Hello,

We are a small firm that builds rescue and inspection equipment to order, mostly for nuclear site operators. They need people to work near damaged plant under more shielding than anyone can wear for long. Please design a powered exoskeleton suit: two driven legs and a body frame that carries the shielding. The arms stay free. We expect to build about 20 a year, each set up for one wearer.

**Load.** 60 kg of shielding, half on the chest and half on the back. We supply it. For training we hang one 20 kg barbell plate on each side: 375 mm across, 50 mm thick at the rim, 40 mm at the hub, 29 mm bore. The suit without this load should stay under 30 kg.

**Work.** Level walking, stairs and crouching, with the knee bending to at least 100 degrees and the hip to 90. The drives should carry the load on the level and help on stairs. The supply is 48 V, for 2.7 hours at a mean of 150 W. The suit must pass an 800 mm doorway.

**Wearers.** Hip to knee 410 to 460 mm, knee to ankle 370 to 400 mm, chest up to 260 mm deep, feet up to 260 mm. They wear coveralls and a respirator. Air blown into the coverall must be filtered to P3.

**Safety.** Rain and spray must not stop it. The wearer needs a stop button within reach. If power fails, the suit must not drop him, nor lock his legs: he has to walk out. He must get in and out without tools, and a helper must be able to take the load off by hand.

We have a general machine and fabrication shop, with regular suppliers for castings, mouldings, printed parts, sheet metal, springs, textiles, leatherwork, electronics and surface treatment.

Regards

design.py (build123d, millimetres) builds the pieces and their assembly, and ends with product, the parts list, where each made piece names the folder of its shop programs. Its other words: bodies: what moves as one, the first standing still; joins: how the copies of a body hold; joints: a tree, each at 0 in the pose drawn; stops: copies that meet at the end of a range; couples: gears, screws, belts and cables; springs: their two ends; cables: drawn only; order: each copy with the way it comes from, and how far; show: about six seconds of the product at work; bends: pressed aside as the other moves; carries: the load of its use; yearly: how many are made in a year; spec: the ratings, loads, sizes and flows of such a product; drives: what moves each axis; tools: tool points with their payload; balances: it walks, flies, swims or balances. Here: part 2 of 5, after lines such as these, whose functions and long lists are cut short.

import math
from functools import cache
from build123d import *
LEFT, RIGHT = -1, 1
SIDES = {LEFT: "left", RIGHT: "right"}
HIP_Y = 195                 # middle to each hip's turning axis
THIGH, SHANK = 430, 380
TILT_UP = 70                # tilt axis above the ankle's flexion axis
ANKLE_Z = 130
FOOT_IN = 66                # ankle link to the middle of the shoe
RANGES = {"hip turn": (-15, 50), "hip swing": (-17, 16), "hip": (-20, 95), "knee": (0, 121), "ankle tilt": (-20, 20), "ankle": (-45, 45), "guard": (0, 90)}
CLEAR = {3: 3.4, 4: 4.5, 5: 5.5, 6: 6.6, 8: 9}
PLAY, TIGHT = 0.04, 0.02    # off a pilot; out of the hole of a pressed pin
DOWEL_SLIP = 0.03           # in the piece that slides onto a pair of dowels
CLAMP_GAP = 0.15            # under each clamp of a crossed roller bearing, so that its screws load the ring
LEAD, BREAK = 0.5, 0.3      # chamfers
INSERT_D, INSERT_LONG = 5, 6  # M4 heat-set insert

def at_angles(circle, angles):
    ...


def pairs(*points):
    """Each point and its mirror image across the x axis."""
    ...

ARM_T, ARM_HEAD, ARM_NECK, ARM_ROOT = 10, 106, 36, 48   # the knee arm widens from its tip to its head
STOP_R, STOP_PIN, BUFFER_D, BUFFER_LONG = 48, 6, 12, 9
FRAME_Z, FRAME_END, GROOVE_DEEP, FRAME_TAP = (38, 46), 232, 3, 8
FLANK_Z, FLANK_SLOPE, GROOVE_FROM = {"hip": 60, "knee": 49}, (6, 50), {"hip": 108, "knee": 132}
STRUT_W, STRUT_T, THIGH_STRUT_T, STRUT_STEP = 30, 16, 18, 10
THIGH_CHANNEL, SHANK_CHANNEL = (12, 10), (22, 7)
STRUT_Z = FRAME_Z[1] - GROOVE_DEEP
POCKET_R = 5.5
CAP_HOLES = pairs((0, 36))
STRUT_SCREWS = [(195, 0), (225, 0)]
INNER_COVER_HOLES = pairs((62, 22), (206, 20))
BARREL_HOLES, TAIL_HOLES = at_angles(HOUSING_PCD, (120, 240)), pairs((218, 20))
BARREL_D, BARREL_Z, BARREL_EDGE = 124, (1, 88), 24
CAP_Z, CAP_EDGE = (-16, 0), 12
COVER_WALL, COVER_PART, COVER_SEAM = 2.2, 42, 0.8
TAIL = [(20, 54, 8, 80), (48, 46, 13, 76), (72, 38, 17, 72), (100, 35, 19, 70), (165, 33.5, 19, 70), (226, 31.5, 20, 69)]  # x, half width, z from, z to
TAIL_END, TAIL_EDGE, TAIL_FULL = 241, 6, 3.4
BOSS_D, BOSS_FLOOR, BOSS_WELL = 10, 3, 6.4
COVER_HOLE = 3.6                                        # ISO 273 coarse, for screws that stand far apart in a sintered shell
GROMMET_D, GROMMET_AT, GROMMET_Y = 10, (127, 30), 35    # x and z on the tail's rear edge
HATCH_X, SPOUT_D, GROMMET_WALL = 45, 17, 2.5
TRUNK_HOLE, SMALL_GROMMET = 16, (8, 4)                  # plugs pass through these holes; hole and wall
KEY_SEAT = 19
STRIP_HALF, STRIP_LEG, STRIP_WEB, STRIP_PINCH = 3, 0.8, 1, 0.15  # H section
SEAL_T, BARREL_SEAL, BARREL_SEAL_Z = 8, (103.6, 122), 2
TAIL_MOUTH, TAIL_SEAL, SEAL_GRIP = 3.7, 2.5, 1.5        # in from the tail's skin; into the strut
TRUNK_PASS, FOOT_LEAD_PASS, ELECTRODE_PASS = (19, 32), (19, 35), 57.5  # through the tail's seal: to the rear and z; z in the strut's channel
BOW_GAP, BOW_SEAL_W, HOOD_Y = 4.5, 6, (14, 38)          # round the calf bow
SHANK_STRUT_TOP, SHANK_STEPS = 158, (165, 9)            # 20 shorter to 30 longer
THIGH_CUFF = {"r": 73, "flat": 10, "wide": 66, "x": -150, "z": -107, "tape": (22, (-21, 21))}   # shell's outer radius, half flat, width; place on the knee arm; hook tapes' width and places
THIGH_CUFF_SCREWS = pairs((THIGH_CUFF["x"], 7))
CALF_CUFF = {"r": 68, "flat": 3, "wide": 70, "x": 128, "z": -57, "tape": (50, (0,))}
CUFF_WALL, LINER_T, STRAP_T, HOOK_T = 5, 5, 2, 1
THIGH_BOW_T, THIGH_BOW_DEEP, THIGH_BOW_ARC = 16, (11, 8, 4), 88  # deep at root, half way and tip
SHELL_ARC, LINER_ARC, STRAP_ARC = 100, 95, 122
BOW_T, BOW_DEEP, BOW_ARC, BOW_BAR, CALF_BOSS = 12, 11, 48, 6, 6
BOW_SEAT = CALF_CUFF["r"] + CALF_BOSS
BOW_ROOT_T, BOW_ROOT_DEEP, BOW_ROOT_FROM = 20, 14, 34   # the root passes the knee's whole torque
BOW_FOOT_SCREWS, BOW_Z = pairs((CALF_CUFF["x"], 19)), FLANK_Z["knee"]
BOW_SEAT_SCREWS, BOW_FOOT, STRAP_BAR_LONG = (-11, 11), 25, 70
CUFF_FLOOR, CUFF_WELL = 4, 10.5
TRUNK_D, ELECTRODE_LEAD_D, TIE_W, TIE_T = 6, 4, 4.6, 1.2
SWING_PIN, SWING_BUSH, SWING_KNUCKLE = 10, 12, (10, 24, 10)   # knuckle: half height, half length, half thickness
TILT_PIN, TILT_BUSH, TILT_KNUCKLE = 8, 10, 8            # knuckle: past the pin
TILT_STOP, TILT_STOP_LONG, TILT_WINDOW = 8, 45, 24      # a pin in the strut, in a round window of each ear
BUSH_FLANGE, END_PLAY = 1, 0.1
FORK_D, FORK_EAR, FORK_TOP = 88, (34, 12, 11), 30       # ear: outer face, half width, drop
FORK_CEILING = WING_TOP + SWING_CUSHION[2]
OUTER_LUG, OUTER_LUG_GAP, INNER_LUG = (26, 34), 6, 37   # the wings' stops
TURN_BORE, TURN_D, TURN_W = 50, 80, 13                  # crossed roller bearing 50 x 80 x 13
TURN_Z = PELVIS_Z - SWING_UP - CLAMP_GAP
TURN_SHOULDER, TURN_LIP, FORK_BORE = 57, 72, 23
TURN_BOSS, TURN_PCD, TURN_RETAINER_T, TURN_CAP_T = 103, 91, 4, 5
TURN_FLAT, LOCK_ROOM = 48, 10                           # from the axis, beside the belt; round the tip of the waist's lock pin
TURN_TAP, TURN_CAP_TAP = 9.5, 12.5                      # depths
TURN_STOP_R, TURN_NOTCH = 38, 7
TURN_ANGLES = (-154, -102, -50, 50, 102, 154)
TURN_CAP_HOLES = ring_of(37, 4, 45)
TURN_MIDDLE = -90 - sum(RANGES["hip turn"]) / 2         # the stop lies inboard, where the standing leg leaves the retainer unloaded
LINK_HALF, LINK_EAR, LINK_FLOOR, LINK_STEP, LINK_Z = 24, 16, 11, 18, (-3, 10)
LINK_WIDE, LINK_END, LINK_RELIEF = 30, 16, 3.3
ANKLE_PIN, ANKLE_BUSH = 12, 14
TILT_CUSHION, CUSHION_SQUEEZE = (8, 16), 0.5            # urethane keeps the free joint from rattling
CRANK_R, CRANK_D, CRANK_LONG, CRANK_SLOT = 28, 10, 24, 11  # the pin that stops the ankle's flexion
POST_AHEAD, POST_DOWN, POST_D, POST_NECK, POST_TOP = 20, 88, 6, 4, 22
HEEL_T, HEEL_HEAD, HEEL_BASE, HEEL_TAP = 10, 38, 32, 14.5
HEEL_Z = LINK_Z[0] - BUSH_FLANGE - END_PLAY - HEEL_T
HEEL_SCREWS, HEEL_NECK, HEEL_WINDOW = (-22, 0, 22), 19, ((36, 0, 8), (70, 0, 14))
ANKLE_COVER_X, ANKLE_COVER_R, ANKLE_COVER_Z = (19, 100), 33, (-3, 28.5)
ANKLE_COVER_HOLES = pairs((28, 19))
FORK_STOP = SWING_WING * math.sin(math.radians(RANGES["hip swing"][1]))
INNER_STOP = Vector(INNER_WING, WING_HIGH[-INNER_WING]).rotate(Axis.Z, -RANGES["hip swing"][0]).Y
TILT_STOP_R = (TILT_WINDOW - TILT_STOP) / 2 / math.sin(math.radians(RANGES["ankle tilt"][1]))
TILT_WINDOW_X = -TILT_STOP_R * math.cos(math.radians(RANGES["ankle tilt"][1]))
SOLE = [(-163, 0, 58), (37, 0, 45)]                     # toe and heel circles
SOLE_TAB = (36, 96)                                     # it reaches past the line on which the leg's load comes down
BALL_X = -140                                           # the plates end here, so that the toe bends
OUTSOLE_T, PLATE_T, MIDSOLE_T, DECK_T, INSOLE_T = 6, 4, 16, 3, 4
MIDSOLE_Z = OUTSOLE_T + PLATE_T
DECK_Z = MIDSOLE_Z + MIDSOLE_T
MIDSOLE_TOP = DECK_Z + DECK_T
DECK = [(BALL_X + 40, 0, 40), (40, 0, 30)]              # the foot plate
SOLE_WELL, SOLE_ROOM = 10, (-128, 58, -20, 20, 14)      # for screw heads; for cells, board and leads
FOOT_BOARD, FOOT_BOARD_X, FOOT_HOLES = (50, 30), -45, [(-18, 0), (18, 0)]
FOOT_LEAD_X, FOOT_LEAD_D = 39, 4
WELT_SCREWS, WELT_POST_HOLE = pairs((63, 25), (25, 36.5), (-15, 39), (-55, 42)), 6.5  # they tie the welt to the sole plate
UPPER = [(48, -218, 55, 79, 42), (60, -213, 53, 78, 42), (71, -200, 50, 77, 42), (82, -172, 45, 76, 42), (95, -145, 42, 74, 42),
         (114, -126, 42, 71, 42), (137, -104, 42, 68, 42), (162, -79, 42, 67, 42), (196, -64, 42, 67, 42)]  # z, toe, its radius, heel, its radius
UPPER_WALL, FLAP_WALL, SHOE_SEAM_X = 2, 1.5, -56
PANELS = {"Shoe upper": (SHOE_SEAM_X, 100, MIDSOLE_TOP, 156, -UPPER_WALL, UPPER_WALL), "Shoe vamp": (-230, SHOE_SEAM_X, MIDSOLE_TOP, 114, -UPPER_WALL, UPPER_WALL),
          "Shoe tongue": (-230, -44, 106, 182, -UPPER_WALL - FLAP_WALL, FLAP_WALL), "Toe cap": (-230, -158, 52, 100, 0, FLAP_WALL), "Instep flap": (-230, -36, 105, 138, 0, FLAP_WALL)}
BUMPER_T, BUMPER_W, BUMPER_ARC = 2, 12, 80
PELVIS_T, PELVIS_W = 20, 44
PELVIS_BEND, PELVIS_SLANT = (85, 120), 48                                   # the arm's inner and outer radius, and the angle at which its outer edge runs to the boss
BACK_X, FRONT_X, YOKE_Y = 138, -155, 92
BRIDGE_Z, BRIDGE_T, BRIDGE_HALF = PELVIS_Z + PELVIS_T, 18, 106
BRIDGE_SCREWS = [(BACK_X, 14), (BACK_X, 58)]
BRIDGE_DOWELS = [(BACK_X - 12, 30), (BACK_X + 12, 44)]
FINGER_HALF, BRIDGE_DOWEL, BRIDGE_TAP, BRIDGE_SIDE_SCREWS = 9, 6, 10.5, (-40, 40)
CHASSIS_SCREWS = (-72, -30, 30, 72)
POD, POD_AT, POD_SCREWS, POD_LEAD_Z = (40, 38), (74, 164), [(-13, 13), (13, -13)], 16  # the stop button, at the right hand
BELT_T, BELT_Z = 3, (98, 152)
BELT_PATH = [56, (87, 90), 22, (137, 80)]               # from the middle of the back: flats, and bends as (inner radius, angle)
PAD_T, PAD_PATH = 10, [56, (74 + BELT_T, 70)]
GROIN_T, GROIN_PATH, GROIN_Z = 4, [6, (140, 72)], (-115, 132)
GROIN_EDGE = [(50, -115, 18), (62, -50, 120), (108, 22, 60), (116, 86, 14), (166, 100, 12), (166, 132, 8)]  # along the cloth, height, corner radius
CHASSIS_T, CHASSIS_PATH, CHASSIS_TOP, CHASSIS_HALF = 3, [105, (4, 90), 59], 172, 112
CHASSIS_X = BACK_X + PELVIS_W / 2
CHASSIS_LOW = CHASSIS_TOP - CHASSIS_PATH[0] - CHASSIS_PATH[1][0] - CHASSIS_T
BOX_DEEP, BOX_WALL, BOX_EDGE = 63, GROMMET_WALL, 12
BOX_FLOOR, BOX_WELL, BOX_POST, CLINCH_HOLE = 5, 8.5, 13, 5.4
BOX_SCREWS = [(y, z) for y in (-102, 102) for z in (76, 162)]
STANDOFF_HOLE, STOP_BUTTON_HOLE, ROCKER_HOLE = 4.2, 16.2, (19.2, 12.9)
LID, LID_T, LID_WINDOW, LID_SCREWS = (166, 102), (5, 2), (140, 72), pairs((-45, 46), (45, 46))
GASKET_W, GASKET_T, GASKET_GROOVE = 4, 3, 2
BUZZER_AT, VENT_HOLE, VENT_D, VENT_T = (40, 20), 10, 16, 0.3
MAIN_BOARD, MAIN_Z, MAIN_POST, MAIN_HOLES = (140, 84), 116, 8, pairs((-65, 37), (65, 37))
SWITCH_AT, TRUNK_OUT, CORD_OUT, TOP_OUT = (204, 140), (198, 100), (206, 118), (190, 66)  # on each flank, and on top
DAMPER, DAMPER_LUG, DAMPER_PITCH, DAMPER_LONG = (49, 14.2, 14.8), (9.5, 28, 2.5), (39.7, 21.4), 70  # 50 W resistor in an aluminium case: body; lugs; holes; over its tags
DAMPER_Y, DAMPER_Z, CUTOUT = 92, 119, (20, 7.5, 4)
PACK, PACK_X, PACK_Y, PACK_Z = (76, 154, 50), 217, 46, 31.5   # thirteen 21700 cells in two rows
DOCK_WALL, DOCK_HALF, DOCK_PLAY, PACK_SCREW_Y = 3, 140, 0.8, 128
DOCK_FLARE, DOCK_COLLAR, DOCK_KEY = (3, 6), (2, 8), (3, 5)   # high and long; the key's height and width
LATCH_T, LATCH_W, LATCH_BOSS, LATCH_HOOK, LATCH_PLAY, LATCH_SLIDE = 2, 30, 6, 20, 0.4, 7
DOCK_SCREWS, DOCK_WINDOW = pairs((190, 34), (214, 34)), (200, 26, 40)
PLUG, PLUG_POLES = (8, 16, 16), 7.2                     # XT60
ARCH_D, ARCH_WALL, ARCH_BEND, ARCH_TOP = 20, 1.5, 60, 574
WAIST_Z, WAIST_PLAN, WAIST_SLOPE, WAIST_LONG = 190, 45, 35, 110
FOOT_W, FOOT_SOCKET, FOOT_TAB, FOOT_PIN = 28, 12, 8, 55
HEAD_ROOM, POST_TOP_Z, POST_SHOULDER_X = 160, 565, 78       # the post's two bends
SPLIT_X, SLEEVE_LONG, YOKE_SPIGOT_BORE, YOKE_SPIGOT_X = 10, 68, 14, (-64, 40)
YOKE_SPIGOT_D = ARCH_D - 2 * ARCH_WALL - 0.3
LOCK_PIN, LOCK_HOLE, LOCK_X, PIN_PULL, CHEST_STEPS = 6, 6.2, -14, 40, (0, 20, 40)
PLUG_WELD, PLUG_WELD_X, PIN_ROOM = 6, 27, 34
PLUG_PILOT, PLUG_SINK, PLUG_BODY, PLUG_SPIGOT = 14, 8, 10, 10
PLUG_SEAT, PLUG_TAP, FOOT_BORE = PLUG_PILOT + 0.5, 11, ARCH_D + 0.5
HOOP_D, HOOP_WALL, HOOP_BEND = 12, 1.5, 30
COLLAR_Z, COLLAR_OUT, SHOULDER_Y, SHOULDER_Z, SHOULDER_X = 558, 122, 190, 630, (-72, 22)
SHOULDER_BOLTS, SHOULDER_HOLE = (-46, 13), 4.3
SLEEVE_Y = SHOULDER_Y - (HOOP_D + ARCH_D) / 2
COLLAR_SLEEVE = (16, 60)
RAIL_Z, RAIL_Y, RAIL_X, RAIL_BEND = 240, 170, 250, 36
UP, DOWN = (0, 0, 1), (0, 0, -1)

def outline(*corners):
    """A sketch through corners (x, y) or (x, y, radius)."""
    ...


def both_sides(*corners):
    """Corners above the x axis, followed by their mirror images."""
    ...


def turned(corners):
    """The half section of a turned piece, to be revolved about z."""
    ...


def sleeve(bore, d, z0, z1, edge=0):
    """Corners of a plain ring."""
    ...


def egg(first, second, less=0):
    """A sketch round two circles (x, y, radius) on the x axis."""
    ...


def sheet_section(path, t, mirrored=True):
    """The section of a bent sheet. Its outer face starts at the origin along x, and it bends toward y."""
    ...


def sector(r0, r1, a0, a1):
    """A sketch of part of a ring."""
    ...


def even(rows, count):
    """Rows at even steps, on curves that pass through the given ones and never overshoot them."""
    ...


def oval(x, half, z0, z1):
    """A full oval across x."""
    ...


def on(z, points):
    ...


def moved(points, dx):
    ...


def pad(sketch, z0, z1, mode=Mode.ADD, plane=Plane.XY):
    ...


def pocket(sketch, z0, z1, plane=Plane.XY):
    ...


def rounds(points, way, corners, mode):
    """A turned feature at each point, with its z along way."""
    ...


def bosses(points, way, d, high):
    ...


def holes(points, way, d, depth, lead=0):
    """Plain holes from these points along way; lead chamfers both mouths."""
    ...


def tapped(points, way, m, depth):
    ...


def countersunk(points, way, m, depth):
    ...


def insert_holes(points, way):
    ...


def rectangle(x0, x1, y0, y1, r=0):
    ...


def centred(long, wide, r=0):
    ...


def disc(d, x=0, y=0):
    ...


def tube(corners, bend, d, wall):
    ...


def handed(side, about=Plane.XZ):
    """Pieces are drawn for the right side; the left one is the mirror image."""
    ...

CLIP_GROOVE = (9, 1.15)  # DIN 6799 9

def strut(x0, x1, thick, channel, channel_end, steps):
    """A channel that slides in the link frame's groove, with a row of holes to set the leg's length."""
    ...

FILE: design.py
def make_shank_strut():
    axis = SHANK - TILT_UP
    with BuildPart() as p:
        strut(SHANK_STRUT_TOP, axis + TILT_KNUCKLE, STRUT_T, SHANK_CHANNEL, axis - 34, SHANK_STEPS)
        holes([(axis - TILT_STOP_R, -STRUT_W / 2, 0)], (0, 1, 0), TILT_STOP - TIGHT, STRUT_W)
        holes([(axis, -(STRUT_W - 2 * PLAY) / 2, 0)], (0, 1, 0), TILT_BUSH, STRUT_W - 2 * PLAY, BREAK)
    return p.part


# ================================================================ power unit, covers
@cache
def unit_skin(wall):
    """Barrel and tail as one body; with a wall, the room inside it."""
    x, half, z0, z1 = TAIL[-1]
    nose = [(TAIL_END - TAIL_EDGE + (TAIL_EDGE - wall) * math.sin(a), (TAIL_EDGE - wall) * (1 - math.cos(a)) + wall) for a in map(math.radians, (15, 35, 50))]
    rows = [(r[0], r[1] - wall, r[2] + wall, r[3] - wall) for r in TAIL] + [(at, half - less, z0 + less, z1 - less) for at, less in nose]
    r, low, top = BARREL_D / 2 - wall, BARREL_Z[0] - wall, BARREL_Z[1] - wall
    with BuildPart() as p:
        revolve(Plane.XZ * outline((0, low), (r, low), (r, top, BARREL_EDGE - wall), (0, top)), Axis.Z)
        add(Solid.make_loft([oval(*row) for row in even(rows, 36)]))
    return p.part


def unit_room(wall):
    """It ends with the link frame; the tail's nose is solid."""
    return unit_skin(wall).split(Plane.YZ.offset(FRAME_END + LEAD), Keep.BOTTOM)


def tail_section(less):
    """A sketch of the tail's end, seen along x."""
    _, half, z0, z1 = TAIL[-1]
    return Plane.YZ.to_local_coords(Face(oval(0, half - less, z0 + less, z1 - less)))


def unit_shell(seats, way):
    """Hollows what stands, and leaves a sunk boss for each screw that holds it to the link frame."""
    posts = [Plane(at, z_dir=(0, 0, way)).location * Solid.make_cylinder(BOSS_D / 2, 60) for at in seats]
    add(unit_room(COVER_WALL).cut(*posts), mode=Mode.SUBTRACT)
    holes(seats, (0, 0, way), COVER_HOLE, BOSS_FLOOR)
    holes([(x, y, z + way * BOSS_FLOOR) for x, y, z in seats], (0, 0, way), BOSS_WELL, 60)
    pocket(tail_section(TAIL_MOUTH), FRAME_END, TAIL_END, Plane.YZ)  # strut and leads pass, in their seal


def hatch_edge(gap):
    return outline((HATCH_X - gap, -10), (2 * TAIL_END, -10), (2 * TAIL_END, COVER_PART + gap), (HATCH_X - gap, COVER_PART + gap, 8 + gap))


def make_driver_hatch(side):
    """It comes off with the joint in place, and bares the driver board and its plugs. The trunk enters by a spout in its rear edge."""
    (x, z), inward = GROMMET_AT, (0, side, 0)
    with BuildPart() as p:
        add(unit_skin(0))
        bosses([(x, -side * GROMMET_Y, z)], inward, SPOUT_D, 16)
        unit_shell(on(FRAME_Z[0], INNER_COVER_HOLES), -1)
        pad(hatch_edge(-COVER_SEAM / 2), -70, 70, Mode.INTERSECT, Plane.XZ)
        holes([(x, -side * GROMMET_Y, z)], inward, GROMMET_D, GROMMET_WALL)
        holes([(x, -side * (GROMMET_Y - GROMMET_WALL), z)], inward, SPOUT_D - 2 * COVER_WALL, 14)
        bosses(on(KEY_SEAT, STRUT_SCREWS), UP, SMALL_GROMMET[0] + 4, SMALL_GROMMET[1])
        holes(on(0, STRUT_SCREWS), UP, SMALL_GROMMET[0], 30)  # a key reaches the strut's screws, behind a blind grommet and the vent
    return p.part


def cover_seats(kind):
    return on(FRAME_Z[1], BARREL_HOLES) + on(FLANK_Z[kind], TAIL_HOLES)


def make_hip_cover():
    with BuildPart() as p:
        add(unit_skin(0))
        unit_shell(cover_seats("hip"), 1)
        pocket(hatch_edge(COVER_SEAM / 2), -70, 70, Plane.XZ)
    return p.part


def round_bow(out, low, r):
    """A sketch round the calf bow's root, seen along y."""
    x, half, top = CALF_CUFF["x"], BOW_ROOT_T / 2 + out, BOW_Z + BOW_ROOT_DEEP + out
    return outline((x - half, low), (x + half, low), (x + half, top, r), (x - half, top, r))


def make_knee_cover(side):
    """The calf bow leaves it through a hood."""
    near, far = HOOD_Y
    with BuildPart() as p:
        add(unit_skin(0))
        pad(round_bow(BOW_GAP + COVER_WALL, COVER_PART + STRIP_HALF + BREAK, 4 + COVER_WALL), *sorted((-side * near, -side * far)), plane=Plane.XZ)
        unit_shell(cover_seats("knee"), 1)
        pocket(hatch_edge(COVER_SEAM / 2), -70, 70, Plane.XZ)
        pocket(round_bow(BOW_GAP, COVER_PART, 4), *sorted((-side * (near + COVER_WALL), -side * far)), Plane.XZ)
    return p.part


def make_barrel_seal():
    """It is stretched over the gear housing, and the barrel squeezes it by a quarter."""
    return make_ring(*BARREL_SEAL, 0, SEAL_T)


def make_tail_seal(thick, channel, leads):
    """It is pushed over the strut and slit for each lead (y, z, d); the slits are left out, simplified. Turned over, it serves the other leg."""
    half, top = STRUT_W / 2 - SEAL_GRIP, STRUT_Z + thick - LEAD
    with BuildPart() as p:
        with BuildSketch(Plane.XY.offset(-SEAL_T / 2)):
            add(tail_section(TAIL_SEAL))
            add(rectangle(-half, half, STRUT_Z + SEAL_GRIP, top) - centred(channel[0] + 1, 2 * channel[1]).moved(Pos(0, top)), mode=Mode.SUBTRACT)
            for y, z, d in leads:
                add(disc(d - LEAD, y, z), mode=Mode.SUBTRACT)
        extrude(amount=SEAL_T)
    return p.part


def make_thigh_seal():
    return make_tail_seal(THIGH_STRUT_T, THIGH_CHANNEL, [(*TRUNK_PASS, TRUNK_D), (0, ELECTRODE_PASS, ELECTRODE_LEAD_D)])


def make_shank_seal():
    return make_tail_seal(STRUT_T, SHANK_CHANNEL, [(*FOOT_LEAD_PASS, FOOT_LEAD_D)])


def make_bow_seal():
    """It is pushed over the bow's foot, and the knee cover's hood squeezes it by a quarter."""
    with BuildPart() as p:
        pad(round_bow(BOW_SEAL_W, COVER_PART + STRIP_HALF - 1, 5) - round_bow(-BREAK, BOW_Z + BREAK, 0), -SEAL_T / 2, SEAL_T / 2)
    return p.part


def make_seam_strip(side):
    """H section, cut to length and bent to the seam of one flank. Its legs pinch both walls, and its web is squeezed by a fifth."""
    band = lambda half: hatch_edge(half) - hatch_edge(-half)
    with BuildPart() as p:
        pad(band(STRIP_HALF) & rectangle(0, FRAME_END + LEAD, BARREL_Z[0], 2 * COVER_PART), *sorted((0, -side * 70)), plane=Plane.XZ)
        add(unit_skin(-STRIP_LEG), mode=Mode.INTERSECT)
        add(unit_skin(COVER_WALL + STRIP_LEG), mode=Mode.SUBTRACT)
        for edge in (hatch_edge(-STRIP_WEB / 2), rectangle(0, TAIL_END, -5, 2 * COVER_PART) - hatch_edge(STRIP_WEB / 2)):
            with BuildPart(mode=Mode.SUBTRACT):
                pad(edge & band(STRIP_HALF + 1) & rectangle(0, FRAME_END + 1, BARREL_Z[0] - LEAD, 2 * COVER_PART), *sorted((-side, -side * 69)), plane=Plane.XZ)
                add(unit_skin(STRIP_PINCH), mode=Mode.INTERSECT)
                add(unit_skin(COVER_WALL - STRIP_PINCH), mode=Mode.SUBTRACT)
    return p.part


def make_arm_cap():
    z0, z1 = CAP_Z
    r, wall = BARREL_D / 2, COVER_WALL
    with BuildPart() as p:
        revolve(Plane.XZ * outline((0, z0), (r, z0, CAP_EDGE), (r, z1), (r - wall, z1), (r - wall, z0 + wall, CAP_EDGE - wall), (0, z0 + wall)), Axis.Z)
        for end, floor in ((-r / 2, z0 + wall), (CAP_EDGE - r, z0)):  # the arm's neck passes
            pocket(rectangle(-r - 1, end, -SWING_KNUCKLE[1] - 2, SWING_KNUCKLE[1] + 2), floor, z1)
        bosses(on(-ARM_T, CAP_HOLES), DOWN, BOSS_D, -z0 - ARM_T - 1)
        holes(on(-ARM_T, CAP_HOLES), DOWN, CLEAR[3], BOSS_FLOOR)
        holes(on(-ARM_T - BOSS_FLOOR, CAP_HOLES), DOWN, BOSS_WELL, 5)
    return p.part


# ================================================================ cuffs
# A cuff's z runs along the leg; its shell's outer face touches the origin, and the leg lies toward y.
def cuff_path(cuff, outer, t, arc):
    return [cuff["flat"], (cuff["r"] + outer - t, arc)]


def cuff_band(cuff, outer, t, arc, less=0):
    pad(sheet_section(cuff_path(cuff, outer, t, arc), t), -cuff["wide"] / 2 + less, cuff["wide"] / 2 - less)


THIGH_BOSS = -ARM_T - THIGH_CUFF["z"] - THIGH_CUFF["r"]
THIGH_SEATS = [(y, 0, 0) for _, y in THIGH_CUFF_SCREWS]
CALF_SEATS = [(x, -CALF_BOSS, 0) for x in BOW_SEAT_SCREWS]

def make_thigh_bow():
    """It backs the shell from front to rear, and takes both drives' force to the knee arm."""
    r, flat = THIGH_CUFF["r"], THIGH_CUFF["flat"]
    at = lambda out, angle: (flat + (r + out) * math.sin(math.radians(angle)), r - (r + out) * math.cos(math.radians(angle)))
    root, middle, tip = (at(deep, THIGH_BOW_ARC * k / 2) for k, deep in enumerate(THIGH_BOW_DEEP))
    with BuildPart() as p:
        with BuildSketch(Plane.XY.offset(-THIGH_BOW_T / 2)) as s:
            with BuildLine():
                Polyline(root, (0, root[1]), (0, 0), at(0, 0))
                ThreePointArc(at(0, 0), at(0, THIGH_BOW_ARC / 2), at(0, THIGH_BOW_ARC))
                Line(at(0, THIGH_BOW_ARC), tip)
                ThreePointArc(tip, middle, root)
            make_face()
            add(rectangle(0, ARM_NECK / 2, -THIGH_BOSS, -2))
            fillet([v for v in s.vertices() if abs(v.X - ARM_NECK / 2) < 0.01 and v.Y > 1 - THIGH_BOSS], POCKET_R)
            mirror(about=Plane.YZ)
        extrude(amount=THIGH_BOW_T)
        holes(THIGH_SEATS, (0, -1, 0), CLEAR[5], THIGH_BOSS)
    return p.part


def make_thigh_shell():
    with BuildPart() as p:
        cuff_band(THIGH_CUFF, 0, CUFF_WALL, SHELL_ARC)
        holes(THIGH_SEATS, (0, 1, 0), CUFF_WELL, 2 * CUFF_WALL)
    return p.part


def make_calf_shell():
    with BuildPart() as p:
        cuff_band(CALF_CUFF, 0, CUFF_WALL, SHELL_ARC)
        pad(outline((-20, 4), (-20, -CALF_BOSS, 2), (20, -CALF_BOSS, 2), (20, 4), (6, 1.5), (-6, 1.5)), -9, 9)
        holes(CALF_SEATS, (0, 1, 0), CLEAR[5], CUFF_FLOOR)
        holes([(x, y + CUFF_FLOOR, z) for x, y, z in CALF_SEATS], (0, 1, 0), CUFF_WELL, 40)
    return p.part


def make_cuff_liner(cuff):
    """The thigh bow's screws come out through shell and liner; the calf shell comes off with its bow."""
    with BuildPart() as p:
        cuff_band(cuff, -CUFF_WALL, LINER_T, LINER_ARC, 1)
        if cuff is THIGH_CUFF:
            holes(THIGH_SEATS, (0, 1, 0), CUFF_WELL, 2 * LINER_T)
    return p.part


def make_cuff_strap(cuff):
    with BuildPart() as p:
        cuff_band(cuff, HOOK_T + STRAP_T, STRAP_T, STRAP_ARC)
        if cuff is THIGH_CUFF:  # its ends fork round the bow
            r = cuff["r"] + HOOK_T + STRAP_T
            pocket(rectangle(-2 * r, 2 * r, r, 2 * r), -THIGH_BOW_T / 2 - 1, THIGH_BOW_T / 2 + 1)
    return p.part


def bow_bar_at():
    """Where the strap bar stands in the bow: forward, outward."""
    (x, y), = at_angles(2 * (BOW_SEAT + 7), [-BOW_ARC])
    return x, CALF_CUFF["z"] - CALF_CUFF["flat"] + y


def calf_bow_sketch():
    foot, mid, front, end = BOW_Z, CALF_CUFF["z"], BOW_SEAT + BOW_DEEP, bow_bar_at()
    with BuildSketch() as s:
        add(outline((-BOW_FOOT, foot), (44, foot, 6), (BOW_SEAT, mid + 40, 30), (BOW_SEAT, mid - 30, 30), (end[0] - 3.5, end[1] + 2), (end[0] + 3.5, end[1] - 3),
                    (front, mid - 33, 38), (front, mid + 43, 38), (56, foot + BOW_ROOT_DEEP, 14), (-BOW_FOOT, foot + BOW_ROOT_DEEP)))
        with Locations(end):
            Circle(BOW_BAR)
        fillet([v for v in s.vertices() if abs(math.dist((v.X, v.Y), end) - BOW_BAR) < 0.01 and v.X > end[0] - 2 and v.Y > end[1] - 3], 6)
    return s.sketch.face()


def make_calf_bow():
    """It lies across the leg: x forward, y outward. Turned over, it serves the other leg."""
    with BuildPart() as p:
        pad(calf_bow_sketch(), -BOW_T / 2, BOW_T / 2)
        pad(calf_bow_sketch() & rectangle(-100, 100, BOW_ROOT_FROM, 100), -BOW_ROOT_T / 2, BOW_ROOT_T / 2)
        holes([(*bow_bar_at(), -BOW_T / 2)], UP, BOW_BAR - TIGHT, BOW_T)
        holes([(y, BOW_Z, 0) for _, y in BOW_FOOT_SCREWS], (0, 1, 0), CLEAR[5], BOW_ROOT_DEEP)
        holes([(BOW_SEAT, CALF_CUFF["z"] + y, 0) for y in BOW_SEAT_SCREWS], (1, 0, 0), 5, BOW_DEEP)
    return p.part


# ================================================================ hip fork
TURN_TOP = TURN_Z + TURN_W
FORK_END = TURN_TOP - CLAMP_GAP
HIP_FORK = [(FORK_BORE, -FORK_EAR[2]), (FORK_D, -FORK_EAR[2]), (FORK_D, FORK_TOP, LEAD), (TURN_SHOULDER, FORK_TOP), (TURN_SHOULDER, TURN_Z), (TURN_BORE, TURN_Z), (TURN_BORE, FORK_END, LEAD), (FORK_BORE, FORK_END, LEAD)]
FORK_GAP = SWING_KNUCKLE[1] + BUSH_FLANGE + END_PLAY


def make_hip_fork():
    """Its +y is outboard."""
    outer, half, drop = FORK_EAR
    with BuildPart() as p:
        revolve(turned(HIP_FORK), Axis.Z)
        pocket(disc(FORK_D + 2), -drop, FORK_CEILING)
        for way in (1, -1):
            pad(rectangle(way * FORK_GAP, way * outer, -half, half, 2), -drop, FORK_CEILING)
            pad(disc(FORK_D) & rectangle(way * OUTER_LUG_GAP, way * FORK_D, *OUTER_LUG), FORK_STOP, FORK_CEILING)
        pad(disc(FORK_D) & rectangle(-FORK_D, FORK_D, -FORK_D, -INNER_LUG), INNER_STOP, FORK_CEILING)
        holes([(-outer, 0, 0)], (1, 0, 0), SWING_PIN, 2 * outer)
        tapped(on(FORK_END, TURN_CAP_HOLES), DOWN, 5, TURN_CAP_TAP)
        holes([(0, -TURN_STOP_R, FORK_TOP)], DOWN, STOP_PIN - TIGHT, FORK_TOP - INNER_STOP)
    return p.part


TURN_CAP = [(0, TURN_TOP - 3), (FORK_BORE - PLAY, TURN_TOP - 3, LEAD), (FORK_BORE - PLAY, TURN_TOP), (TURN_SHOULDER, TURN_TOP, BREAK), (TURN_SHOULDER, TURN_TOP + TURN_CAP_T, 1), (0, TURN_TOP + TURN_CAP_T)]


def make_turn_cap():
    with BuildPart() as p:
        revolve(turned(TURN_CAP), Axis.Z)
        countersunk(on(TURN_TOP + TURN_CAP_T, TURN_CAP_HOLES), DOWN, 5, TURN_CAP_T)
    return p.part


def belt_room(side):
    """A sketch of where the belt passes, about the hip's turning axis."""
    return rectangle(-TURN_BOSS / 2, TURN_BOSS / 2, -side * TURN_FLAT, -side * TURN_BOSS)


def make_turn_retainer():
    """The ends of its notch stop the hip's turn. It clears belt and lock pin on either hip."""
    low, high = RANGES["hip turn"]
    half = (high - low) / 2 - math.degrees((TURN_NOTCH - STOP_PIN) / 2 / TURN_STOP_R)
    with BuildPart() as p:
        with BuildSketch():
            Circle(TURN_BOSS / 2)
            Circle(TURN_LIP / 2, mode=Mode.SUBTRACT)
            add(sector(TURN_LIP / 2 - 2, TURN_STOP_R + TURN_NOTCH / 2, -half, half), mode=Mode.SUBTRACT)
            with Locations(*at_angles(2 * TURN_STOP_R, (-half, half))):
                Circle(TURN_NOTCH / 2, mode=Mode.SUBTRACT)
            for side in SIDES:
                for room in (belt_room(side), disc(LOCK_ROOM, LUG[0], side * (LUG[1] - HIP_Y))):
                    add(Rot(0, 0, -side * TURN_MIDDLE) * room, mode=Mode.SUBTRACT)
        extrude(amount=TURN_RETAINER_T)
        countersunk(on(0, at_angles(TURN_PCD, TURN_ANGLES)), UP, 4, TURN_RETAINER_T)
    return p.part


# ================================================================ ankle
# Ankle link: origin on the tilt axis, x down, z outward.
LINK_GAP = STRUT_W / 2 - PLAY + BUSH_FLANGE + END_PLAY
CUSHION_X = TILT_KNUCKLE - CUSHION_SQUEEZE + TILT_CUSHION[0] / 2
LINK_RELIEFS = pairs((LINK_FLOOR - 2.2, LINK_GAP - 2.2))  # in the slot's corners


def ankle_link_sketch():
    half = RANGES["ankle"][1] - math.degrees((CRANK_SLOT - CRANK_D) / 2 / CRANK_R)
    top = TILT_WINDOW_X - LINK_EAR
    with BuildSketch() as s:
        add(outline(*both_sides((top, LINK_HALF, 2), (LINK_STEP + 6, LINK_HALF, 12), (LINK_STEP + 22, LINK_WIDE, 20), (TILT_UP + LINK_END, LINK_WIDE, 14))))
        with Locations((TILT_UP, 0)):
            add(sector(CRANK_R - CRANK_SLOT / 2, CRANK_R + CRANK_SLOT / 2, 180 - half, 180 + half), mode=Mode.SUBTRACT)
            with Locations(*at_angles(2 * CRANK_R, (180 - half, 180 + half))):
                Circle(CRANK_SLOT / 2, mode=Mode.SUBTRACT)
        add(rectangle(top - 1, LINK_FLOOR, -LINK_GAP, LINK_GAP), mode=Mode.SUBTRACT)
        with Locations(*LINK_RELIEFS):
            Circle(LINK_RELIEF, mode=Mode.SUBTRACT)
    return s.sketch.face()


def make_ankle_link():
    """It has a hole for the spring's post on each flank, so it serves both legs."""
    z0, z1 = LINK_Z
    with BuildPart() as p:
        pad(ankle_link_sketch(), -LINK_EAR, LINK_EAR)
        for step in ((-LINK_EAR, z0), (z1, LINK_EAR)):
            pocket(rectangle(LINK_STEP, 2 * TILT_UP, -2 * LINK_WIDE, 2 * LINK_WIDE), *step)
        holes([(TILT_UP, 0, z0)], UP, ANKLE_BUSH, z1 - z0, BREAK)
        holes(on(z0, pairs((TILT_UP, POST_AHEAD))), UP, POST_D - TIGHT, z1 - z0)
        holes([(CUSHION_X, 0, -LINK_EAR)], UP, TILT_CUSHION[0], 2 * LINK_EAR)
        holes(on(z0, ANKLE_COVER_HOLES), UP, 3, z1 - z0)
        holes([(0, -LINK_HALF, 0)], (0, 1, 0), TILT_PIN, 2 * LINK_HALF)
        holes([(TILT_WINDOW_X, -LINK_HALF, 0)], (0, 1, 0), TILT_WINDOW, 2 * LINK_HALF)
    return p.part


def make_ankle_cover():
    """Below the axis only its roof goes on, over the swinging spring."""
    (x0, x1), (z0, z1), r, wall = ANKLE_COVER_X, ANKLE_COVER_Z, ANKLE_COVER_R, COVER_WALL
    with BuildPart() as p:
        for less, mode in ((0, Mode.ADD), (wall, Mode.SUBTRACT)):
            with BuildPart(mode=mode) as block:
                pad(outline(*both_sides((x0 + less, r - less, 8 - less), (x1 - less, r - less, 24 - less))), z0, z1 - less)
                fillet(block.faces().sort_by(Axis.Z)[-1].edges(), 5.5 - less)
        pocket(rectangle(0, x0 + 10, -LINK_HALF - 2, LINK_HALF + 2), z0, LINK_Z[1] + LEAD)
        pocket(outline((TILT_UP - 22, z0), (x1 + 1, z0), (x1 + 1, z1 - wall), (TILT_UP - 4, z1 - wall, 6)), -r - 1, r + 1, Plane.XZ)
        bosses(on(LINK_Z[1], ANKLE_COVER_HOLES), UP, BOSS_D, z1 - LINK_Z[1] - 1)
        holes(on(LINK_Z[1], ANKLE_COVER_HOLES), UP, CLEAR[3], BOSS_FLOOR)
        holes(on(LINK_Z[1] + BOSS_FLOOR, ANKLE_COVER_HOLES), UP, BOSS_WELL, 20)
    return p.part


HEEL_LONG = ANKLE_Z - MIDSOLE_Z


def make_heel_support():
    """Origin on the ankle's axis, x down."""
    with BuildPart() as p:
        pad(outline(*both_sides((-HEEL_HEAD, HEEL_NECK, 16), (30, HEEL_NECK, 80), (HEEL_LONG - 18, HEEL_BASE, 30), (HEEL_LONG, HEEL_BASE, 2))), 0, HEEL_T)
        pocket(egg(*HEEL_WINDOW), 0, HEEL_T)
        holes([(0, 0, 0)], UP, ANKLE_PIN, HEEL_T, BREAK)
        holes([(-CRANK_R, 0, 0)], UP, CRANK_D - TIGHT, HEEL_T)
        holes(on(0, pairs((POST_DOWN, POST_AHEAD))), UP, POST_D - TIGHT, HEEL_T)
        tapped([(HEEL_LONG, y, HEEL_T / 2) for y in HEEL_SCREWS], (-1, 0, 0), 5, HEEL_TAP)
    return p.part


ANKLE_CLIP_Z = LINK_Z[1] + BUSH_FLANGE + END_PLAY
ANKLE_SHAFT = [(0, HEEL_Z - 2), (17, HEEL_Z - 2, LEAD), (17, HEEL_Z), (ANKLE_PIN + 2 * TIGHT, HEEL_Z), (ANKLE_PIN + 2 * TIGHT, HEEL_Z + HEEL_T - LEAD), (ANKLE_PIN - PLAY, HEEL_Z + HEEL_T),
               (ANKLE_PIN - PLAY, ANKLE_CLIP_Z + 3, LEAD), (0, ANKLE_CLIP_Z + 3)]


def make_ankle_shaft():
    with BuildPart() as p:
        revolve(turned(ANKLE_SHAFT), Axis.Z)
        revolve(turned(sleeve(CLIP_GROOVE[0], ANKLE_PIN, ANKLE_CLIP_Z, ANKLE_CLIP_Z + CLIP_GROOVE[1])), Axis.Z, mode=Mode.SUBTRACT)
    return p.part


# ================================================================ shoe
def sole_sketch():
    """Sole plate and outsole, with the tab that the heel support stands on. Turned over, they serve the other foot."""
    with BuildSketch() as s:
        add(egg(*SOLE))
        add(outline((-SOLE_TAB[0] - 22, 38), (-SOLE_TAB[0], SOLE_TAB[1], 12), (SOLE_TAB[0], SOLE_TAB[1], 12), (SOLE_TAB[0] + 20, 30)))
    return s.sketch.face()


HEEL_HOLES = [(x, FOOT_IN + HEEL_Z + HEEL_T / 2) for x in HEEL_SCREWS]


def make_sole_plate():
    with BuildPart() as p:
        pad(sole_sketch() & rectangle(BALL_X, 200, -200, 200), -PLATE_T / 2, PLATE_T / 2)
        holes(on(-PLATE_T / 2, HEEL_HOLES), UP, CLEAR[5], PLATE_T)
        holes(on(-PLATE_T / 2, moved(FOOT_HOLES, FOOT_BOARD_X) + WELT_SCREWS), UP, 3, PLATE_T)
    return p.part


def make_toe_filler():
    with BuildPart() as p:
        pad(egg(*SOLE) & rectangle(-300, BALL_X - LEAD, -200, 200), OUTSOLE_T, MIDSOLE_Z)
    return p.part


def make_outsole():
    with BuildPart() as p:
        pad(sole_sketch(), -OUTSOLE_T / 2, OUTSOLE_T / 2)
        holes(on(-OUTSOLE_T / 2, HEEL_HOLES), UP, SOLE_WELL, OUTSOLE_T)
    return p.part


def make_midsole():
    """The lead's slot is filled with sealant. Turned over, it serves the other foot."""
    with BuildPart() as p:
        pad(egg(*SOLE), -MIDSOLE_T / 2, MIDSOLE_T / 2)
        pocket(rectangle(*SOLE_ROOM), -MIDSOLE_T / 2, MIDSOLE_T / 2)
        pocket(rectangle(FOOT_LEAD_X - FOOT_LEAD_D, FOOT_LEAD_X + FOOT_LEAD_D, 0, 60), -MIDSOLE_T / 2, MIDSOLE_T / 2)
        holes(on(-MIDSOLE_T / 2, WELT_SCREWS), UP, WELT_POST_HOLE, MIDSOLE_T)
    return p.part


def make_foot_plate():
    """The foot stands on it, and it on the two load cells."""
    with BuildPart() as p:
        pad(egg(*DECK), DECK_Z, MIDSOLE_TOP)
    return p.part


def make_welt():
    """Sole leather. The upper is sewn to it, and its screws lift the sole plate as the heel rises."""
    with BuildPart() as p:
        pad(egg(*SOLE) - egg(*DECK, -1), DECK_Z, MIDSOLE_TOP)
        holes(on(DECK_Z, WELT_SCREWS), UP, 3.2, DECK_T)
    return p.part


def last_section(row, out):
    z, toe, r, heel, s = row
    return egg((toe + r, 0, r), (heel - s, 0, s), -out)


@cache
def last(out):
    """The shoe's last, grown by out square to its skin."""
    rows, sections = even(UPPER, 22), []
    for k, (z, *sizes) in enumerate(rows):
        below, above = rows[max(k - 1, 0)], rows[min(k + 1, len(rows) - 1) if k else 0]
        level = [out * math.hypot(1, (b - a) / (above[0] - below[0] or 1)) for a, b in zip(below[1:], above[1:])]
        sections.append(Pos(0, 0, z) * last_section((z, *(size + way * more for size, way, more in zip(sizes, (-1, 1, 1, 1), level))), 0).outer_wire())
    return Solid.make_loft(sections)


def make_shoe_panel(name):
    """Leather, drawn over the last. The margins of its seams are left out"""
    x0, x1, z0, z1, out, thick = PANELS[name]
    with BuildPart() as p:
        add(last(out + thick))
        add(last(out), mode=Mode.SUBTRACT)
        pad(last_section(UPPER[0], out + thick) - last_section(UPPER[0], out), MIDSOLE_TOP, UPPER[0][0])
        pad(rectangle(x0, x1, -100, 100), z0, z1, Mode.INTERSECT)
    return p.part


def make_insole():
    with BuildPart() as p:
        pad(last_section(UPPER[0], -UPPER_WALL - LEAD), 0, INSOLE_T)
    return p.part


def bumper_path(r):
    return [1, (r, BUMPER_ARC)]


def make_bumper(r):
    with BuildPart() as p:
        pad(sheet_section(bumper_path(r), BUMPER_T), 0, BUMPER_W)
    return p.part


# ================================================================ pelvis
WAIST_WAY = Vector(1, 0, 0).rotate(Axis.Y, WAIST_SLOPE).rotate(Axis.Z, WAIST_PLAN)
WAIST_END = Vector(FRONT_X, YOKE_Y, WAIST_Z) + WAIST_WAY * WAIST_LONG
LUG = tuple(WAIST_END + Vector(FOOT_PIN, 0, 0).rotate(Axis.Z, WAIST_PLAN))[:2]
LUG_HOLES = [(LUG[0] - step, LUG[1]) for step in CHEST_STEPS]
TURN_HOLES = at_angles(TURN_PCD, [TURN_MIDDLE + a for a in TURN_ANGLES])
TURN_SEAT = TURN_W - CLAMP_GAP
POD_HOLES = [(POD_AT[0] + x, POD_AT[1] + y) for x, y in POD_SCREWS]


def make_pelvis_arm(side):
    """Origin under the middle of the pelvis, on the arm's underside. It follows the belt and widens into the boss without a notch.
    The chest frame's foot stands on its finger."""
    boss, front, rear, flat = TURN_BOSS / 2, BACK_X - PELVIS_W / 2, BACK_X + PELVIS_W / 2, HIP_Y - TURN_FLAT
    tangent = Vector(0, HIP_Y) + Vector(boss, 0).rotate(Axis.Z, PELVIS_SLANT)
    elbow = tangent.Y - (rear - tangent.X) / math.tan(math.radians(PELVIS_SLANT))
    with BuildPart() as p:
        with BuildSketch() as s:
            with Locations((0, HIP_Y)):
                Circle(boss)
            add(Pos(0, LUG[1]) * rectangle(LUG_HOLES[-1][0] - FINGER_HALF, 0, -FINGER_HALF, FINGER_HALF, 6))
            fillet([v for v in s.vertices() if v.X < 0 and abs(math.dist((v.X, v.Y), (0, HIP_Y)) - boss) < 0.01], 6)
            add(Pos(0, HIP_Y) * belt_room(RIGHT), mode=Mode.SUBTRACT)
            add(outline((0, flat), (front, flat, PELVIS_BEND[0]), (front, 1, 2), (rear, 1, 2), (rear, elbow, PELVIS_BEND[1]), (tangent.X, tangent.Y)))
        extrude(amount=PELVIS_T)
        rounds([(0, HIP_Y, 0)], UP, [(0, 0), (TURN_D + 2 * LEAD, 0), (TURN_D, LEAD), (TURN_D, TURN_SEAT), (TURN_LIP, TURN_SEAT), (TURN_LIP, PELVIS_T), (0, PELVIS_T)], Mode.SUBTRACT)
        tapped([(x, HIP_Y + y, 0) for x, y in TURN_HOLES], UP, 4, TURN_TAP)
        holes(on(0, BRIDGE_SCREWS), UP, 8, PELVIS_T)
        holes(on(0, BRIDGE_DOWELS), UP, BRIDGE_DOWEL - TIGHT, PELVIS_T)
        holes(on(0, LUG_HOLES), UP, LOCK_HOLE, PELVIS_T)
        holes([(BACK_X, YOKE_Y, 0)], UP, CLEAR[6], PELVIS_T)
        if side == RIGHT:
            holes(on(0, POD_HOLES), UP, CLEAR[4], PELVIS_T)
        handed(side)
    return p.part


def make_stop_pod():
    wide, high = POD
    with BuildPart() as p:
        pad(centred(wide, wide, 8), 0, high)
        fillet(p.faces().sort_by(Axis.Z)[-1].edges(), 2)
        pocket(centred(wide - 2 * BOX_WALL, wide - 2 * BOX_WALL, 8 - BOX_WALL), 0, high - BOX_WALL)
        bosses(on(0, POD_SCREWS), UP, 11, high - 2)
        insert_holes(on(0, POD_SCREWS), UP)
        holes([(0, 0, high)], DOWN, STOP_BUTTON_HOLE, BOX_WALL)
        holes([(wide / 2, 0, POD_LEAD_Z)], (-1, 0, 0), GROMMET_D, BOX_WALL)
    return p.part


def make_pelvis_bridge():
    with BuildPart() as p:
        pad(centred(PELVIS_W, 2 * BRIDGE_HALF, 2), 0, BRIDGE_T)
        holes(on(0, moved(pairs(*BRIDGE_SCREWS), -BACK_X)), UP, CLEAR[8], BRIDGE_T)
        holes(on(0, moved(pairs(*BRIDGE_DOWELS), -BACK_X)), UP, BRIDGE_DOWEL + DOWEL_SLIP, BRIDGE_T)
        holes(on(0, pairs((0, YOKE_Y))), UP, PLUG_SEAT, BRIDGE_T, LEAD)
        tapped([(PELVIS_W / 2, y, BRIDGE_T / 2) for y in CHASSIS_SCREWS], (-1, 0, 0), 5, BRIDGE_TAP)
        tapped([(-PELVIS_W / 2, y, BRIDGE_T / 2) for y in BRIDGE_SIDE_SCREWS], (1, 0, 0), 5, BRIDGE_TAP)
    return p.part


# Belt, pad, flap and shields: x across the body, y toward the wearer, z up.
BELT_SCREW_Z = BRIDGE_Z + BRIDGE_T / 2


def make_waist_belt():
    with BuildPart() as p:
        pad(sheet_section(BELT_PATH, BELT_T), *BELT_Z)
        holes([(x, 0, BELT_SCREW_Z) for x in BRIDGE_SIDE_SCREWS], (0, 1, 0), CLEAR[5], BELT_T)
    return p.part


def make_lumbar_pad():
    with BuildPart() as p:
        pad(sheet_section(PAD_PATH, PAD_T), BELT_Z[0], BELT_SCREW_Z - 8)
    return p.part


def make_groin_flap():
    flat, (r, arc) = GROIN_PATH
    view = Plane((flat, r + GROIN_T, 0), x_dir=Vector(1, 0, 0).rotate(Axis.Z, arc / 2), z_dir=Vector(0, -1, 0).rotate(Axis.Z, arc / 2))
    across = lambda along: r * math.sin((along - flat) / r - math.radians(arc / 2))
    edge = outline((-r, GROIN_Z[0]), *((across(along), z, corner) for along, z, corner in GROIN_EDGE), (-r, GROIN_Z[1]))
    inner = Face.extrude(Edge.make_three_point_arc(*((flat + x, r + GROIN_T + y, GROIN_Z[0] - 1) for x, y in at_angles(2 * r, (-90, arc / 2 - 90, arc - 90)))), (0, 0, GROIN_Z[1] - GROIN_Z[0] + 2))
    wing = inner.intersect(Solid.extrude(view * edge, view.z_dir * 2 * r)).faces()[0]
    with BuildPart() as p:
        thicken(wing, GROIN_T, normal_override=view.z_dir)
        pad(rectangle(0, flat, 0, GROIN_T), *GROIN_Z)
        mirror(about=Plane.YZ)
    return p.part


# ================================================================ back pack
def chassis_point(y, z):
    return CHASSIS_TOP - z, 0, -y


MAIN_POSTS = [(y, MAIN_Z + z) for y, z in MAIN_HOLES]
DAMPER_HOLES = [(way * DAMPER_PITCH[0] / 2, -way * DAMPER_PITCH[1] / 2) for way in (1, -1)]
DAMPER_SCREWS = [(side * DAMPER_Y - y, DAMPER_Z + z) for side in SIDES for z, y in DAMPER_HOLES]


def make_control_chassis():
    """It is also the heat sink of both damping resistors. x down the web, y to the rear, z across."""
    floor = CHASSIS_TOP - CHASSIS_LOW
    with BuildPart() as p:
        pad(sheet_section(CHASSIS_PATH, CHASSIS_T, False), -CHASSIS_HALF, CHASSIS_HALF)
        holes([chassis_point(y, BELT_SCREW_Z) for y in CHASSIS_SCREWS], (0, 1, 0), CLEAR[5], CHASSIS_T)
        holes([chassis_point(*at) for at in BOX_SCREWS], (0, 1, 0), CLINCH_HOLE, CHASSIS_T)
        holes([chassis_point(*at) for at in MAIN_POSTS], (0, 1, 0), STANDOFF_HOLE, CHASSIS_T)
        holes([chassis_point(*at) for at in DAMPER_SCREWS], (0, 1, 0), 3, CHASSIS_T)
        holes([(floor, x - CHASSIS_X, y) for x, y in DOCK_SCREWS], (-1, 0, 0), CLEAR[4], CHASSIS_T)
        pocket(Pos(DOCK_WINDOW[0] - CHASSIS_X, 0) * centred(*DOCK_WINDOW[1:], 5), floor - CHASSIS_T, floor, Plane.YZ)
    return p.part


BOX_X = CHASSIS_X + CHASSIS_T
BOX_LOW = CHASSIS_LOW + CHASSIS_T
LID_X = BOX_X + BOX_DEEP
LID_SEATS = [(LID_X, y, MAIN_Z + z) for y, z in LID_SCREWS]

def make_control_cover():
    """It is bedded in sealant on the chassis's web and flange. Plugs and fuses are reached through its window."""
    with BuildPart() as p:
        for wall, mode in ((0, Mode.ADD), (BOX_WALL, Mode.SUBTRACT)):
            with BuildPart(mode=mode) as block:
                pad(outline(*both_sides((BOX_X, CHASSIS_HALF - wall), (BOX_X + BOX_DEEP - wall, CHASSIS_HALF - wall, BOX_EDGE - wall))), BOX_LOW, CHASSIS_TOP - wall)
                fillet([e for e in block.faces().sort_by(Axis.Z)[-1].edges() if e.center().X > BOX_X + 1], 5 - wall)
                for y, z in BOX_SCREWS if wall else ():
                    way, top = math.copysign(BOX_POST, y), z + BOX_POST / 2 + BOX_POST * (z > MAIN_Z)
                    pocket(rectangle(y - way / 2, y + 2 * way, z - BOX_POST / 2, top, 4), BOX_X, BOX_X + BOX_DEEP, Plane.YZ)
        holes([(BOX_X, *at) for at in BOX_SCREWS], (1, 0, 0), CLEAR[4], BOX_FLOOR)
        holes([(BOX_X + BOX_FLOOR, *at) for at in BOX_SCREWS], (1, 0, 0), BOX_WELL, BOX_DEEP)
        pocket(outline((BOX_X - 1, BOX_LOW - 1), (BOX_X + 5.5, BOX_LOW - 1), (BOX_X - 1, BOX_LOW + 5.5)), -120, 120, Plane.XZ)
        holes([(TRUNK_OUT[0], -120, TRUNK_OUT[1])], (0, 1, 0), TRUNK_HOLE, 240)
        holes([(CORD_OUT[0], -120, CORD_OUT[1])], (0, 1, 0), GROMMET_D, 240)
        holes(on(CHASSIS_TOP, pairs(TOP_OUT)), DOWN, GROMMET_D, BOX_WALL)
        pocket(Pos(*SWITCH_AT) * centred(*ROCKER_HOLE), -CHASSIS_HALF, CHASSIS_HALF, Plane.XZ)
        pocket(Pos(0, MAIN_Z) * centred(*LID_WINDOW, 6), LID_X - BOX_WALL, LID_X, Plane.YZ)
        bosses(LID_SEATS, (-1, 0, 0), 11, INSERT_LONG + 3.5)
        insert_holes(LID_SEATS, (-1, 0, 0))
    return p.part


def gasket_sketch(play=0):
    """It runs round the window, 2 from its edge."""
    ring = lambda out: centred(LID_WINDOW[0] + 2 * out, LID_WINDOW[1] + 2 * out, 6 + out)
    return ring(2 + GASKET_W + play) - ring(2 - play)


def make_control_lid():
    rim, web = LID_T
    with BuildPart() as p:
        pad(centred(*LID, 10), 0, rim)
        fillet(p.faces().sort_by(Axis.Z)[-1].edges(), 1)
        pocket(centred(*LID_WINDOW, 6), 0, rim - web)
        pocket(gasket_sketch(BREAK), 0, GASKET_GROOVE)
        holes(on(0, LID_SCREWS), UP, CLEAR[4], rim)
        holes([(*BUZZER_AT, 0)], UP, VENT_HOLE, rim)
    return p.part


def make_lid_gasket():
    """Closed-cell foam, which the lid squeezes by a third."""
    with BuildPart() as p:
        pad(gasket_sketch(), 0, GASKET_T)
    return p.part


LATCH_SEAT = PACK[0] / 2 + DOCK_WALL + LATCH_BOSS


def make_battery_dock():
    """Origin in the middle between the packs; each slides into a flared mouth, and a key bars one that is turned over."""
    wide, high = PACK[0] + DOCK_PLAY, PACK[2] + DOCK_PLAY
    top, front, throat = CHASSIS_LOW - PACK_Z, PACK[0] / 2 - wide, DOCK_HALF - DOCK_FLARE[1]
    shift = Pos(-DOCK_PLAY / 2, DOCK_PLAY / 2)
    seats = [(LATCH_SEAT, way * PACK_SCREW_Y, 0) for way in (1, -1)]
    with BuildPart() as p:
        body = lambda out: rectangle(front - DOCK_WALL - out, PACK[0] / 2 + DOCK_WALL + out, -PACK[2] / 2 - DOCK_WALL - out, top + out, 7 + out)
        bay = lambda out, y: Plane.XZ.offset(y) * shift * centred(wide + 2 * out, high + 2 * out, 5 + out)
        pad(body(0), -DOCK_HALF, DOCK_HALF, plane=Plane.XZ)
        for way in (1, -1):
            pad(body(DOCK_COLLAR[0]), *sorted((way * (DOCK_HALF - DOCK_COLLAR[1]), way * DOCK_HALF)), plane=Plane.XZ)
        for y0, y1 in ((-DOCK_HALF, -PACK_Y), (-PACK_Y + 8, PACK_Y - 8), (PACK_Y, DOCK_HALF)):
            pocket(shift * centred(wide, high, 5), y0, y1, Plane.XZ)
        for way in (1, -1):
            loft([bay(0, way * throat), bay(DOCK_FLARE[0], way * DOCK_HALF)], mode=Mode.SUBTRACT)
            key = outline((front - 1, way * PACK_Y), (front + DOCK_KEY[0], way * PACK_Y), (front + DOCK_KEY[0], way * throat, 1), (front - 1, way * throat))
            pad(key, -DOCK_KEY[1] / 2, DOCK_KEY[1] / 2)
        pocket(centred(PLUG[2] + 0.4, PLUG[0] + 0.4), -PACK_Y, PACK_Y, Plane.XZ)
        pocket(Pos(DOCK_WINDOW[0] - PACK_X, 0) * centred(*DOCK_WINDOW[1:], 5), 0, top)
        bosses(on(top - 1, moved(DOCK_SCREWS, -PACK_X)), DOWN, 12, 9)
        insert_holes(on(top, moved(DOCK_SCREWS, -PACK_X)), DOWN)
        bosses(seats, (-1, 0, 0), 20, LATCH_BOSS + 1)
        insert_holes(seats, (-1, 0, 0))
    return p.part


LATCH_FROM = PACK_SCREW_Y - LATCH_SLIDE - 10
LATCH_PATH = [PACK_Y + PACK[1] + LATCH_PLAY - LATCH_T - LATCH_FROM, (LATCH_T, 90), LATCH_HOOK]


def make_battery_keeper():
    """It hooks over the end of a pack; with its screw eased it slides clear of the pack's corners and swings aside. x runs along the pack, y toward it."""
    with BuildPart() as p:
        pad(sheet_section(LATCH_PATH, LATCH_T, False), -LATCH_W / 2, LATCH_W / 2)
        fillet([e for e in p.edges() if abs(e.length - LATCH_T) < 0.01 and (e.center().X < 1 or e.center().Y > LATCH_HOOK)], 5)
        with BuildSketch(Plane.XZ), Locations((PACK_SCREW_Y - LATCH_FROM - LATCH_SLIDE / 2, 0)):
            SlotCenterToCenter(LATCH_SLIDE, CLEAR[4])
        extrude(amount=-LATCH_T, mode=Mode.SUBTRACT)
    return p.part


# ================================================================ yoke
PLUG_TOP = BRIDGE_Z + BRIDGE_T + PLUG_BODY
HOOP_HOLE = HOOP_D + 0.2


def sided(corners, side):
    return [(x, side * y, z) for x, y, z in corners]


POST = [(BACK_X, YOKE_Y, PLUG_TOP), (BACK_X, YOKE_Y, POST_TOP_Z), (POST_SHOULDER_X, SLEEVE_Y, SHOULDER_Z), (SPLIT_X, SLEEVE_Y, SHOULDER_Z)]
ARCH = [(FRONT_X, YOKE_Y, ARCH_TOP), (FRONT_X, YOKE_Y, WAIST_Z), tuple(WAIST_END + WAIST_WAY * FOOT_SOCKET)]
COLLAR = [(FRONT_X, 0, COLLAR_Z), (FRONT_X, COLLAR_OUT, COLLAR_Z), (SHOULDER_X[0], SHOULDER_Y, SHOULDER_Z), (SHOULDER_X[1], SHOULDER_Y, SHOULDER_Z)]
RAIL = [(BACK_X, YOKE_Y + 3, 0), (BACK_X, RAIL_Y, 0), (RAIL_X, RAIL_Y, 0), (RAIL_X, 0, 0)]


def make_yoke_post(side):
    with BuildPart() as p:
        tube(sided(POST, side), ARCH_BEND, ARCH_D, ARCH_WALL)
        holes([(BACK_X, side * YOKE_Y, RAIL_Z)], (0, side, 0), HOOP_HOLE, ARCH_D)
        holes([(PLUG_WELD_X, side * SLEEVE_Y - ARCH_D, SHOULDER_Z)], (0, 1, 0), PLUG_WELD, 2 * ARCH_D)
    return p.part


YOKE_SPIGOT = [(YOKE_SPIGOT_BORE, YOKE_SPIGOT_X[0]), (YOKE_SPIGOT_D, YOKE_SPIGOT_X[0], 1), (YOKE_SPIGOT_D, YOKE_SPIGOT_X[1], LEAD), (YOKE_SPIGOT_BORE, YOKE_SPIGOT_X[1])]
SPIGOT_HOLES = [(YOKE_SPIGOT_D / 2, 0, LOCK_X - step) for step in CHEST_STEPS]


def make_yoke_spigot():
    """Its z runs to the rear."""
    with BuildPart() as p:
        revolve(turned(YOKE_SPIGOT), Axis.Z)
        holes(SPIGOT_HOLES, (-1, 0, 0), LOCK_HOLE, YOKE_SPIGOT_D)
    return p.part


def make_yoke_arch(side):
    with BuildPart() as p:
        tube(sided(ARCH, side), ARCH_BEND, ARCH_D, ARCH_WALL)
        holes([(FRONT_X, side * YOKE_Y - ARCH_D, COLLAR_Z)], (0, 1, 0), HOOP_HOLE, 2 * ARCH_D)
    return p.part


SLEEVE_HOLE = [(ARCH_D / 2, 0, LOCK_X)]


def make_shoulder_sleeve():
    """It is welded along the collar tube and slides on the spigot. Its z runs to the rear."""
    with BuildPart() as p:
        revolve(turned(sleeve(ARCH_D - 2 * ARCH_WALL, ARCH_D, SPLIT_X - SLEEVE_LONG, SPLIT_X)), Axis.Z)
        holes(SLEEVE_HOLE, (-1, 0, 0), LOCK_HOLE, ARCH_D)
    return p.part


def make_collar_sleeve():
    d, long = COLLAR_SLEEVE
    with BuildPart() as p:
        revolve(turned(sleeve(HOOP_HOLE, d, -long / 2, long / 2)), Axis.Z)
    return p.part


def make_collar_tube(side):
    with BuildPart() as p:
        tube(sided(COLLAR, side), HOOP_BEND, HOOP_D, HOOP_WALL)
        holes([(x, side * SHOULDER_Y, SHOULDER_Z + HOOP_D) for x in SHOULDER_BOLTS], DOWN, SHOULDER_HOLE, 2 * HOOP_D)
    return p.part


def make_back_rail():
    with BuildPart() as p:
        tube(RAIL, RAIL_BEND, HOOP_D, HOOP_WALL)
    return p.part


YOKE_PLUG = [(0, -PLUG_SINK), (PLUG_PILOT, -PLUG_SINK, 1), (PLUG_PILOT, 0), (ARCH_D, 0, BREAK), (ARCH_D, PLUG_BODY), (YOKE_SPIGOT_D, PLUG_BODY),
             (YOKE_SPIGOT_D, PLUG_BODY + PLUG_SPIGOT, 1), (0, PLUG_BODY + PLUG_SPIGOT)]


def make_yoke_plug():
    with BuildPart() as p:
        revolve(turned(YOKE_PLUG), Axis.Z)
        tapped([(0, 0, -PLUG_SINK)], UP, 6, PLUG_TAP)
    return p.part


FOOT_SEAT = BRIDGE_Z - WAIST_END.Z
FOOT_WAY = tuple(Vector(1, 0, 0).rotate(Axis.Z, -WAIST_SLOPE))


def make_yoke_foot():
    """Origin where the arch enters it; x runs level toward the pin, y up."""
    along, across = Vector(FOOT_WAY), Vector(FOOT_WAY).rotate(Axis.Z, 90)
    top = FOOT_SEAT + FOOT_TAB
    with BuildPart() as p:
        pad(outline((*tuple(across * -FOOT_W / 2)[:2], 2), (*tuple(across * -FOOT_W / 2 + along * 20)[:2], 3), (20, -7, 6), (20, FOOT_SEAT, 5.3), (FOOT_PIN + 10, FOOT_SEAT), (FOOT_PIN + 10, top, 3),
                    (top * across.X / across.Y, top, 3)), -FOOT_W / 2, FOOT_W / 2)
        holes([(0, 0, 0)], FOOT_WAY, FOOT_BORE, FOOT_SOCKET)
        holes([(FOOT_PIN, top, 0)], (0, -1, 0), LOCK_HOLE, FOOT_TAB)
    return p.part
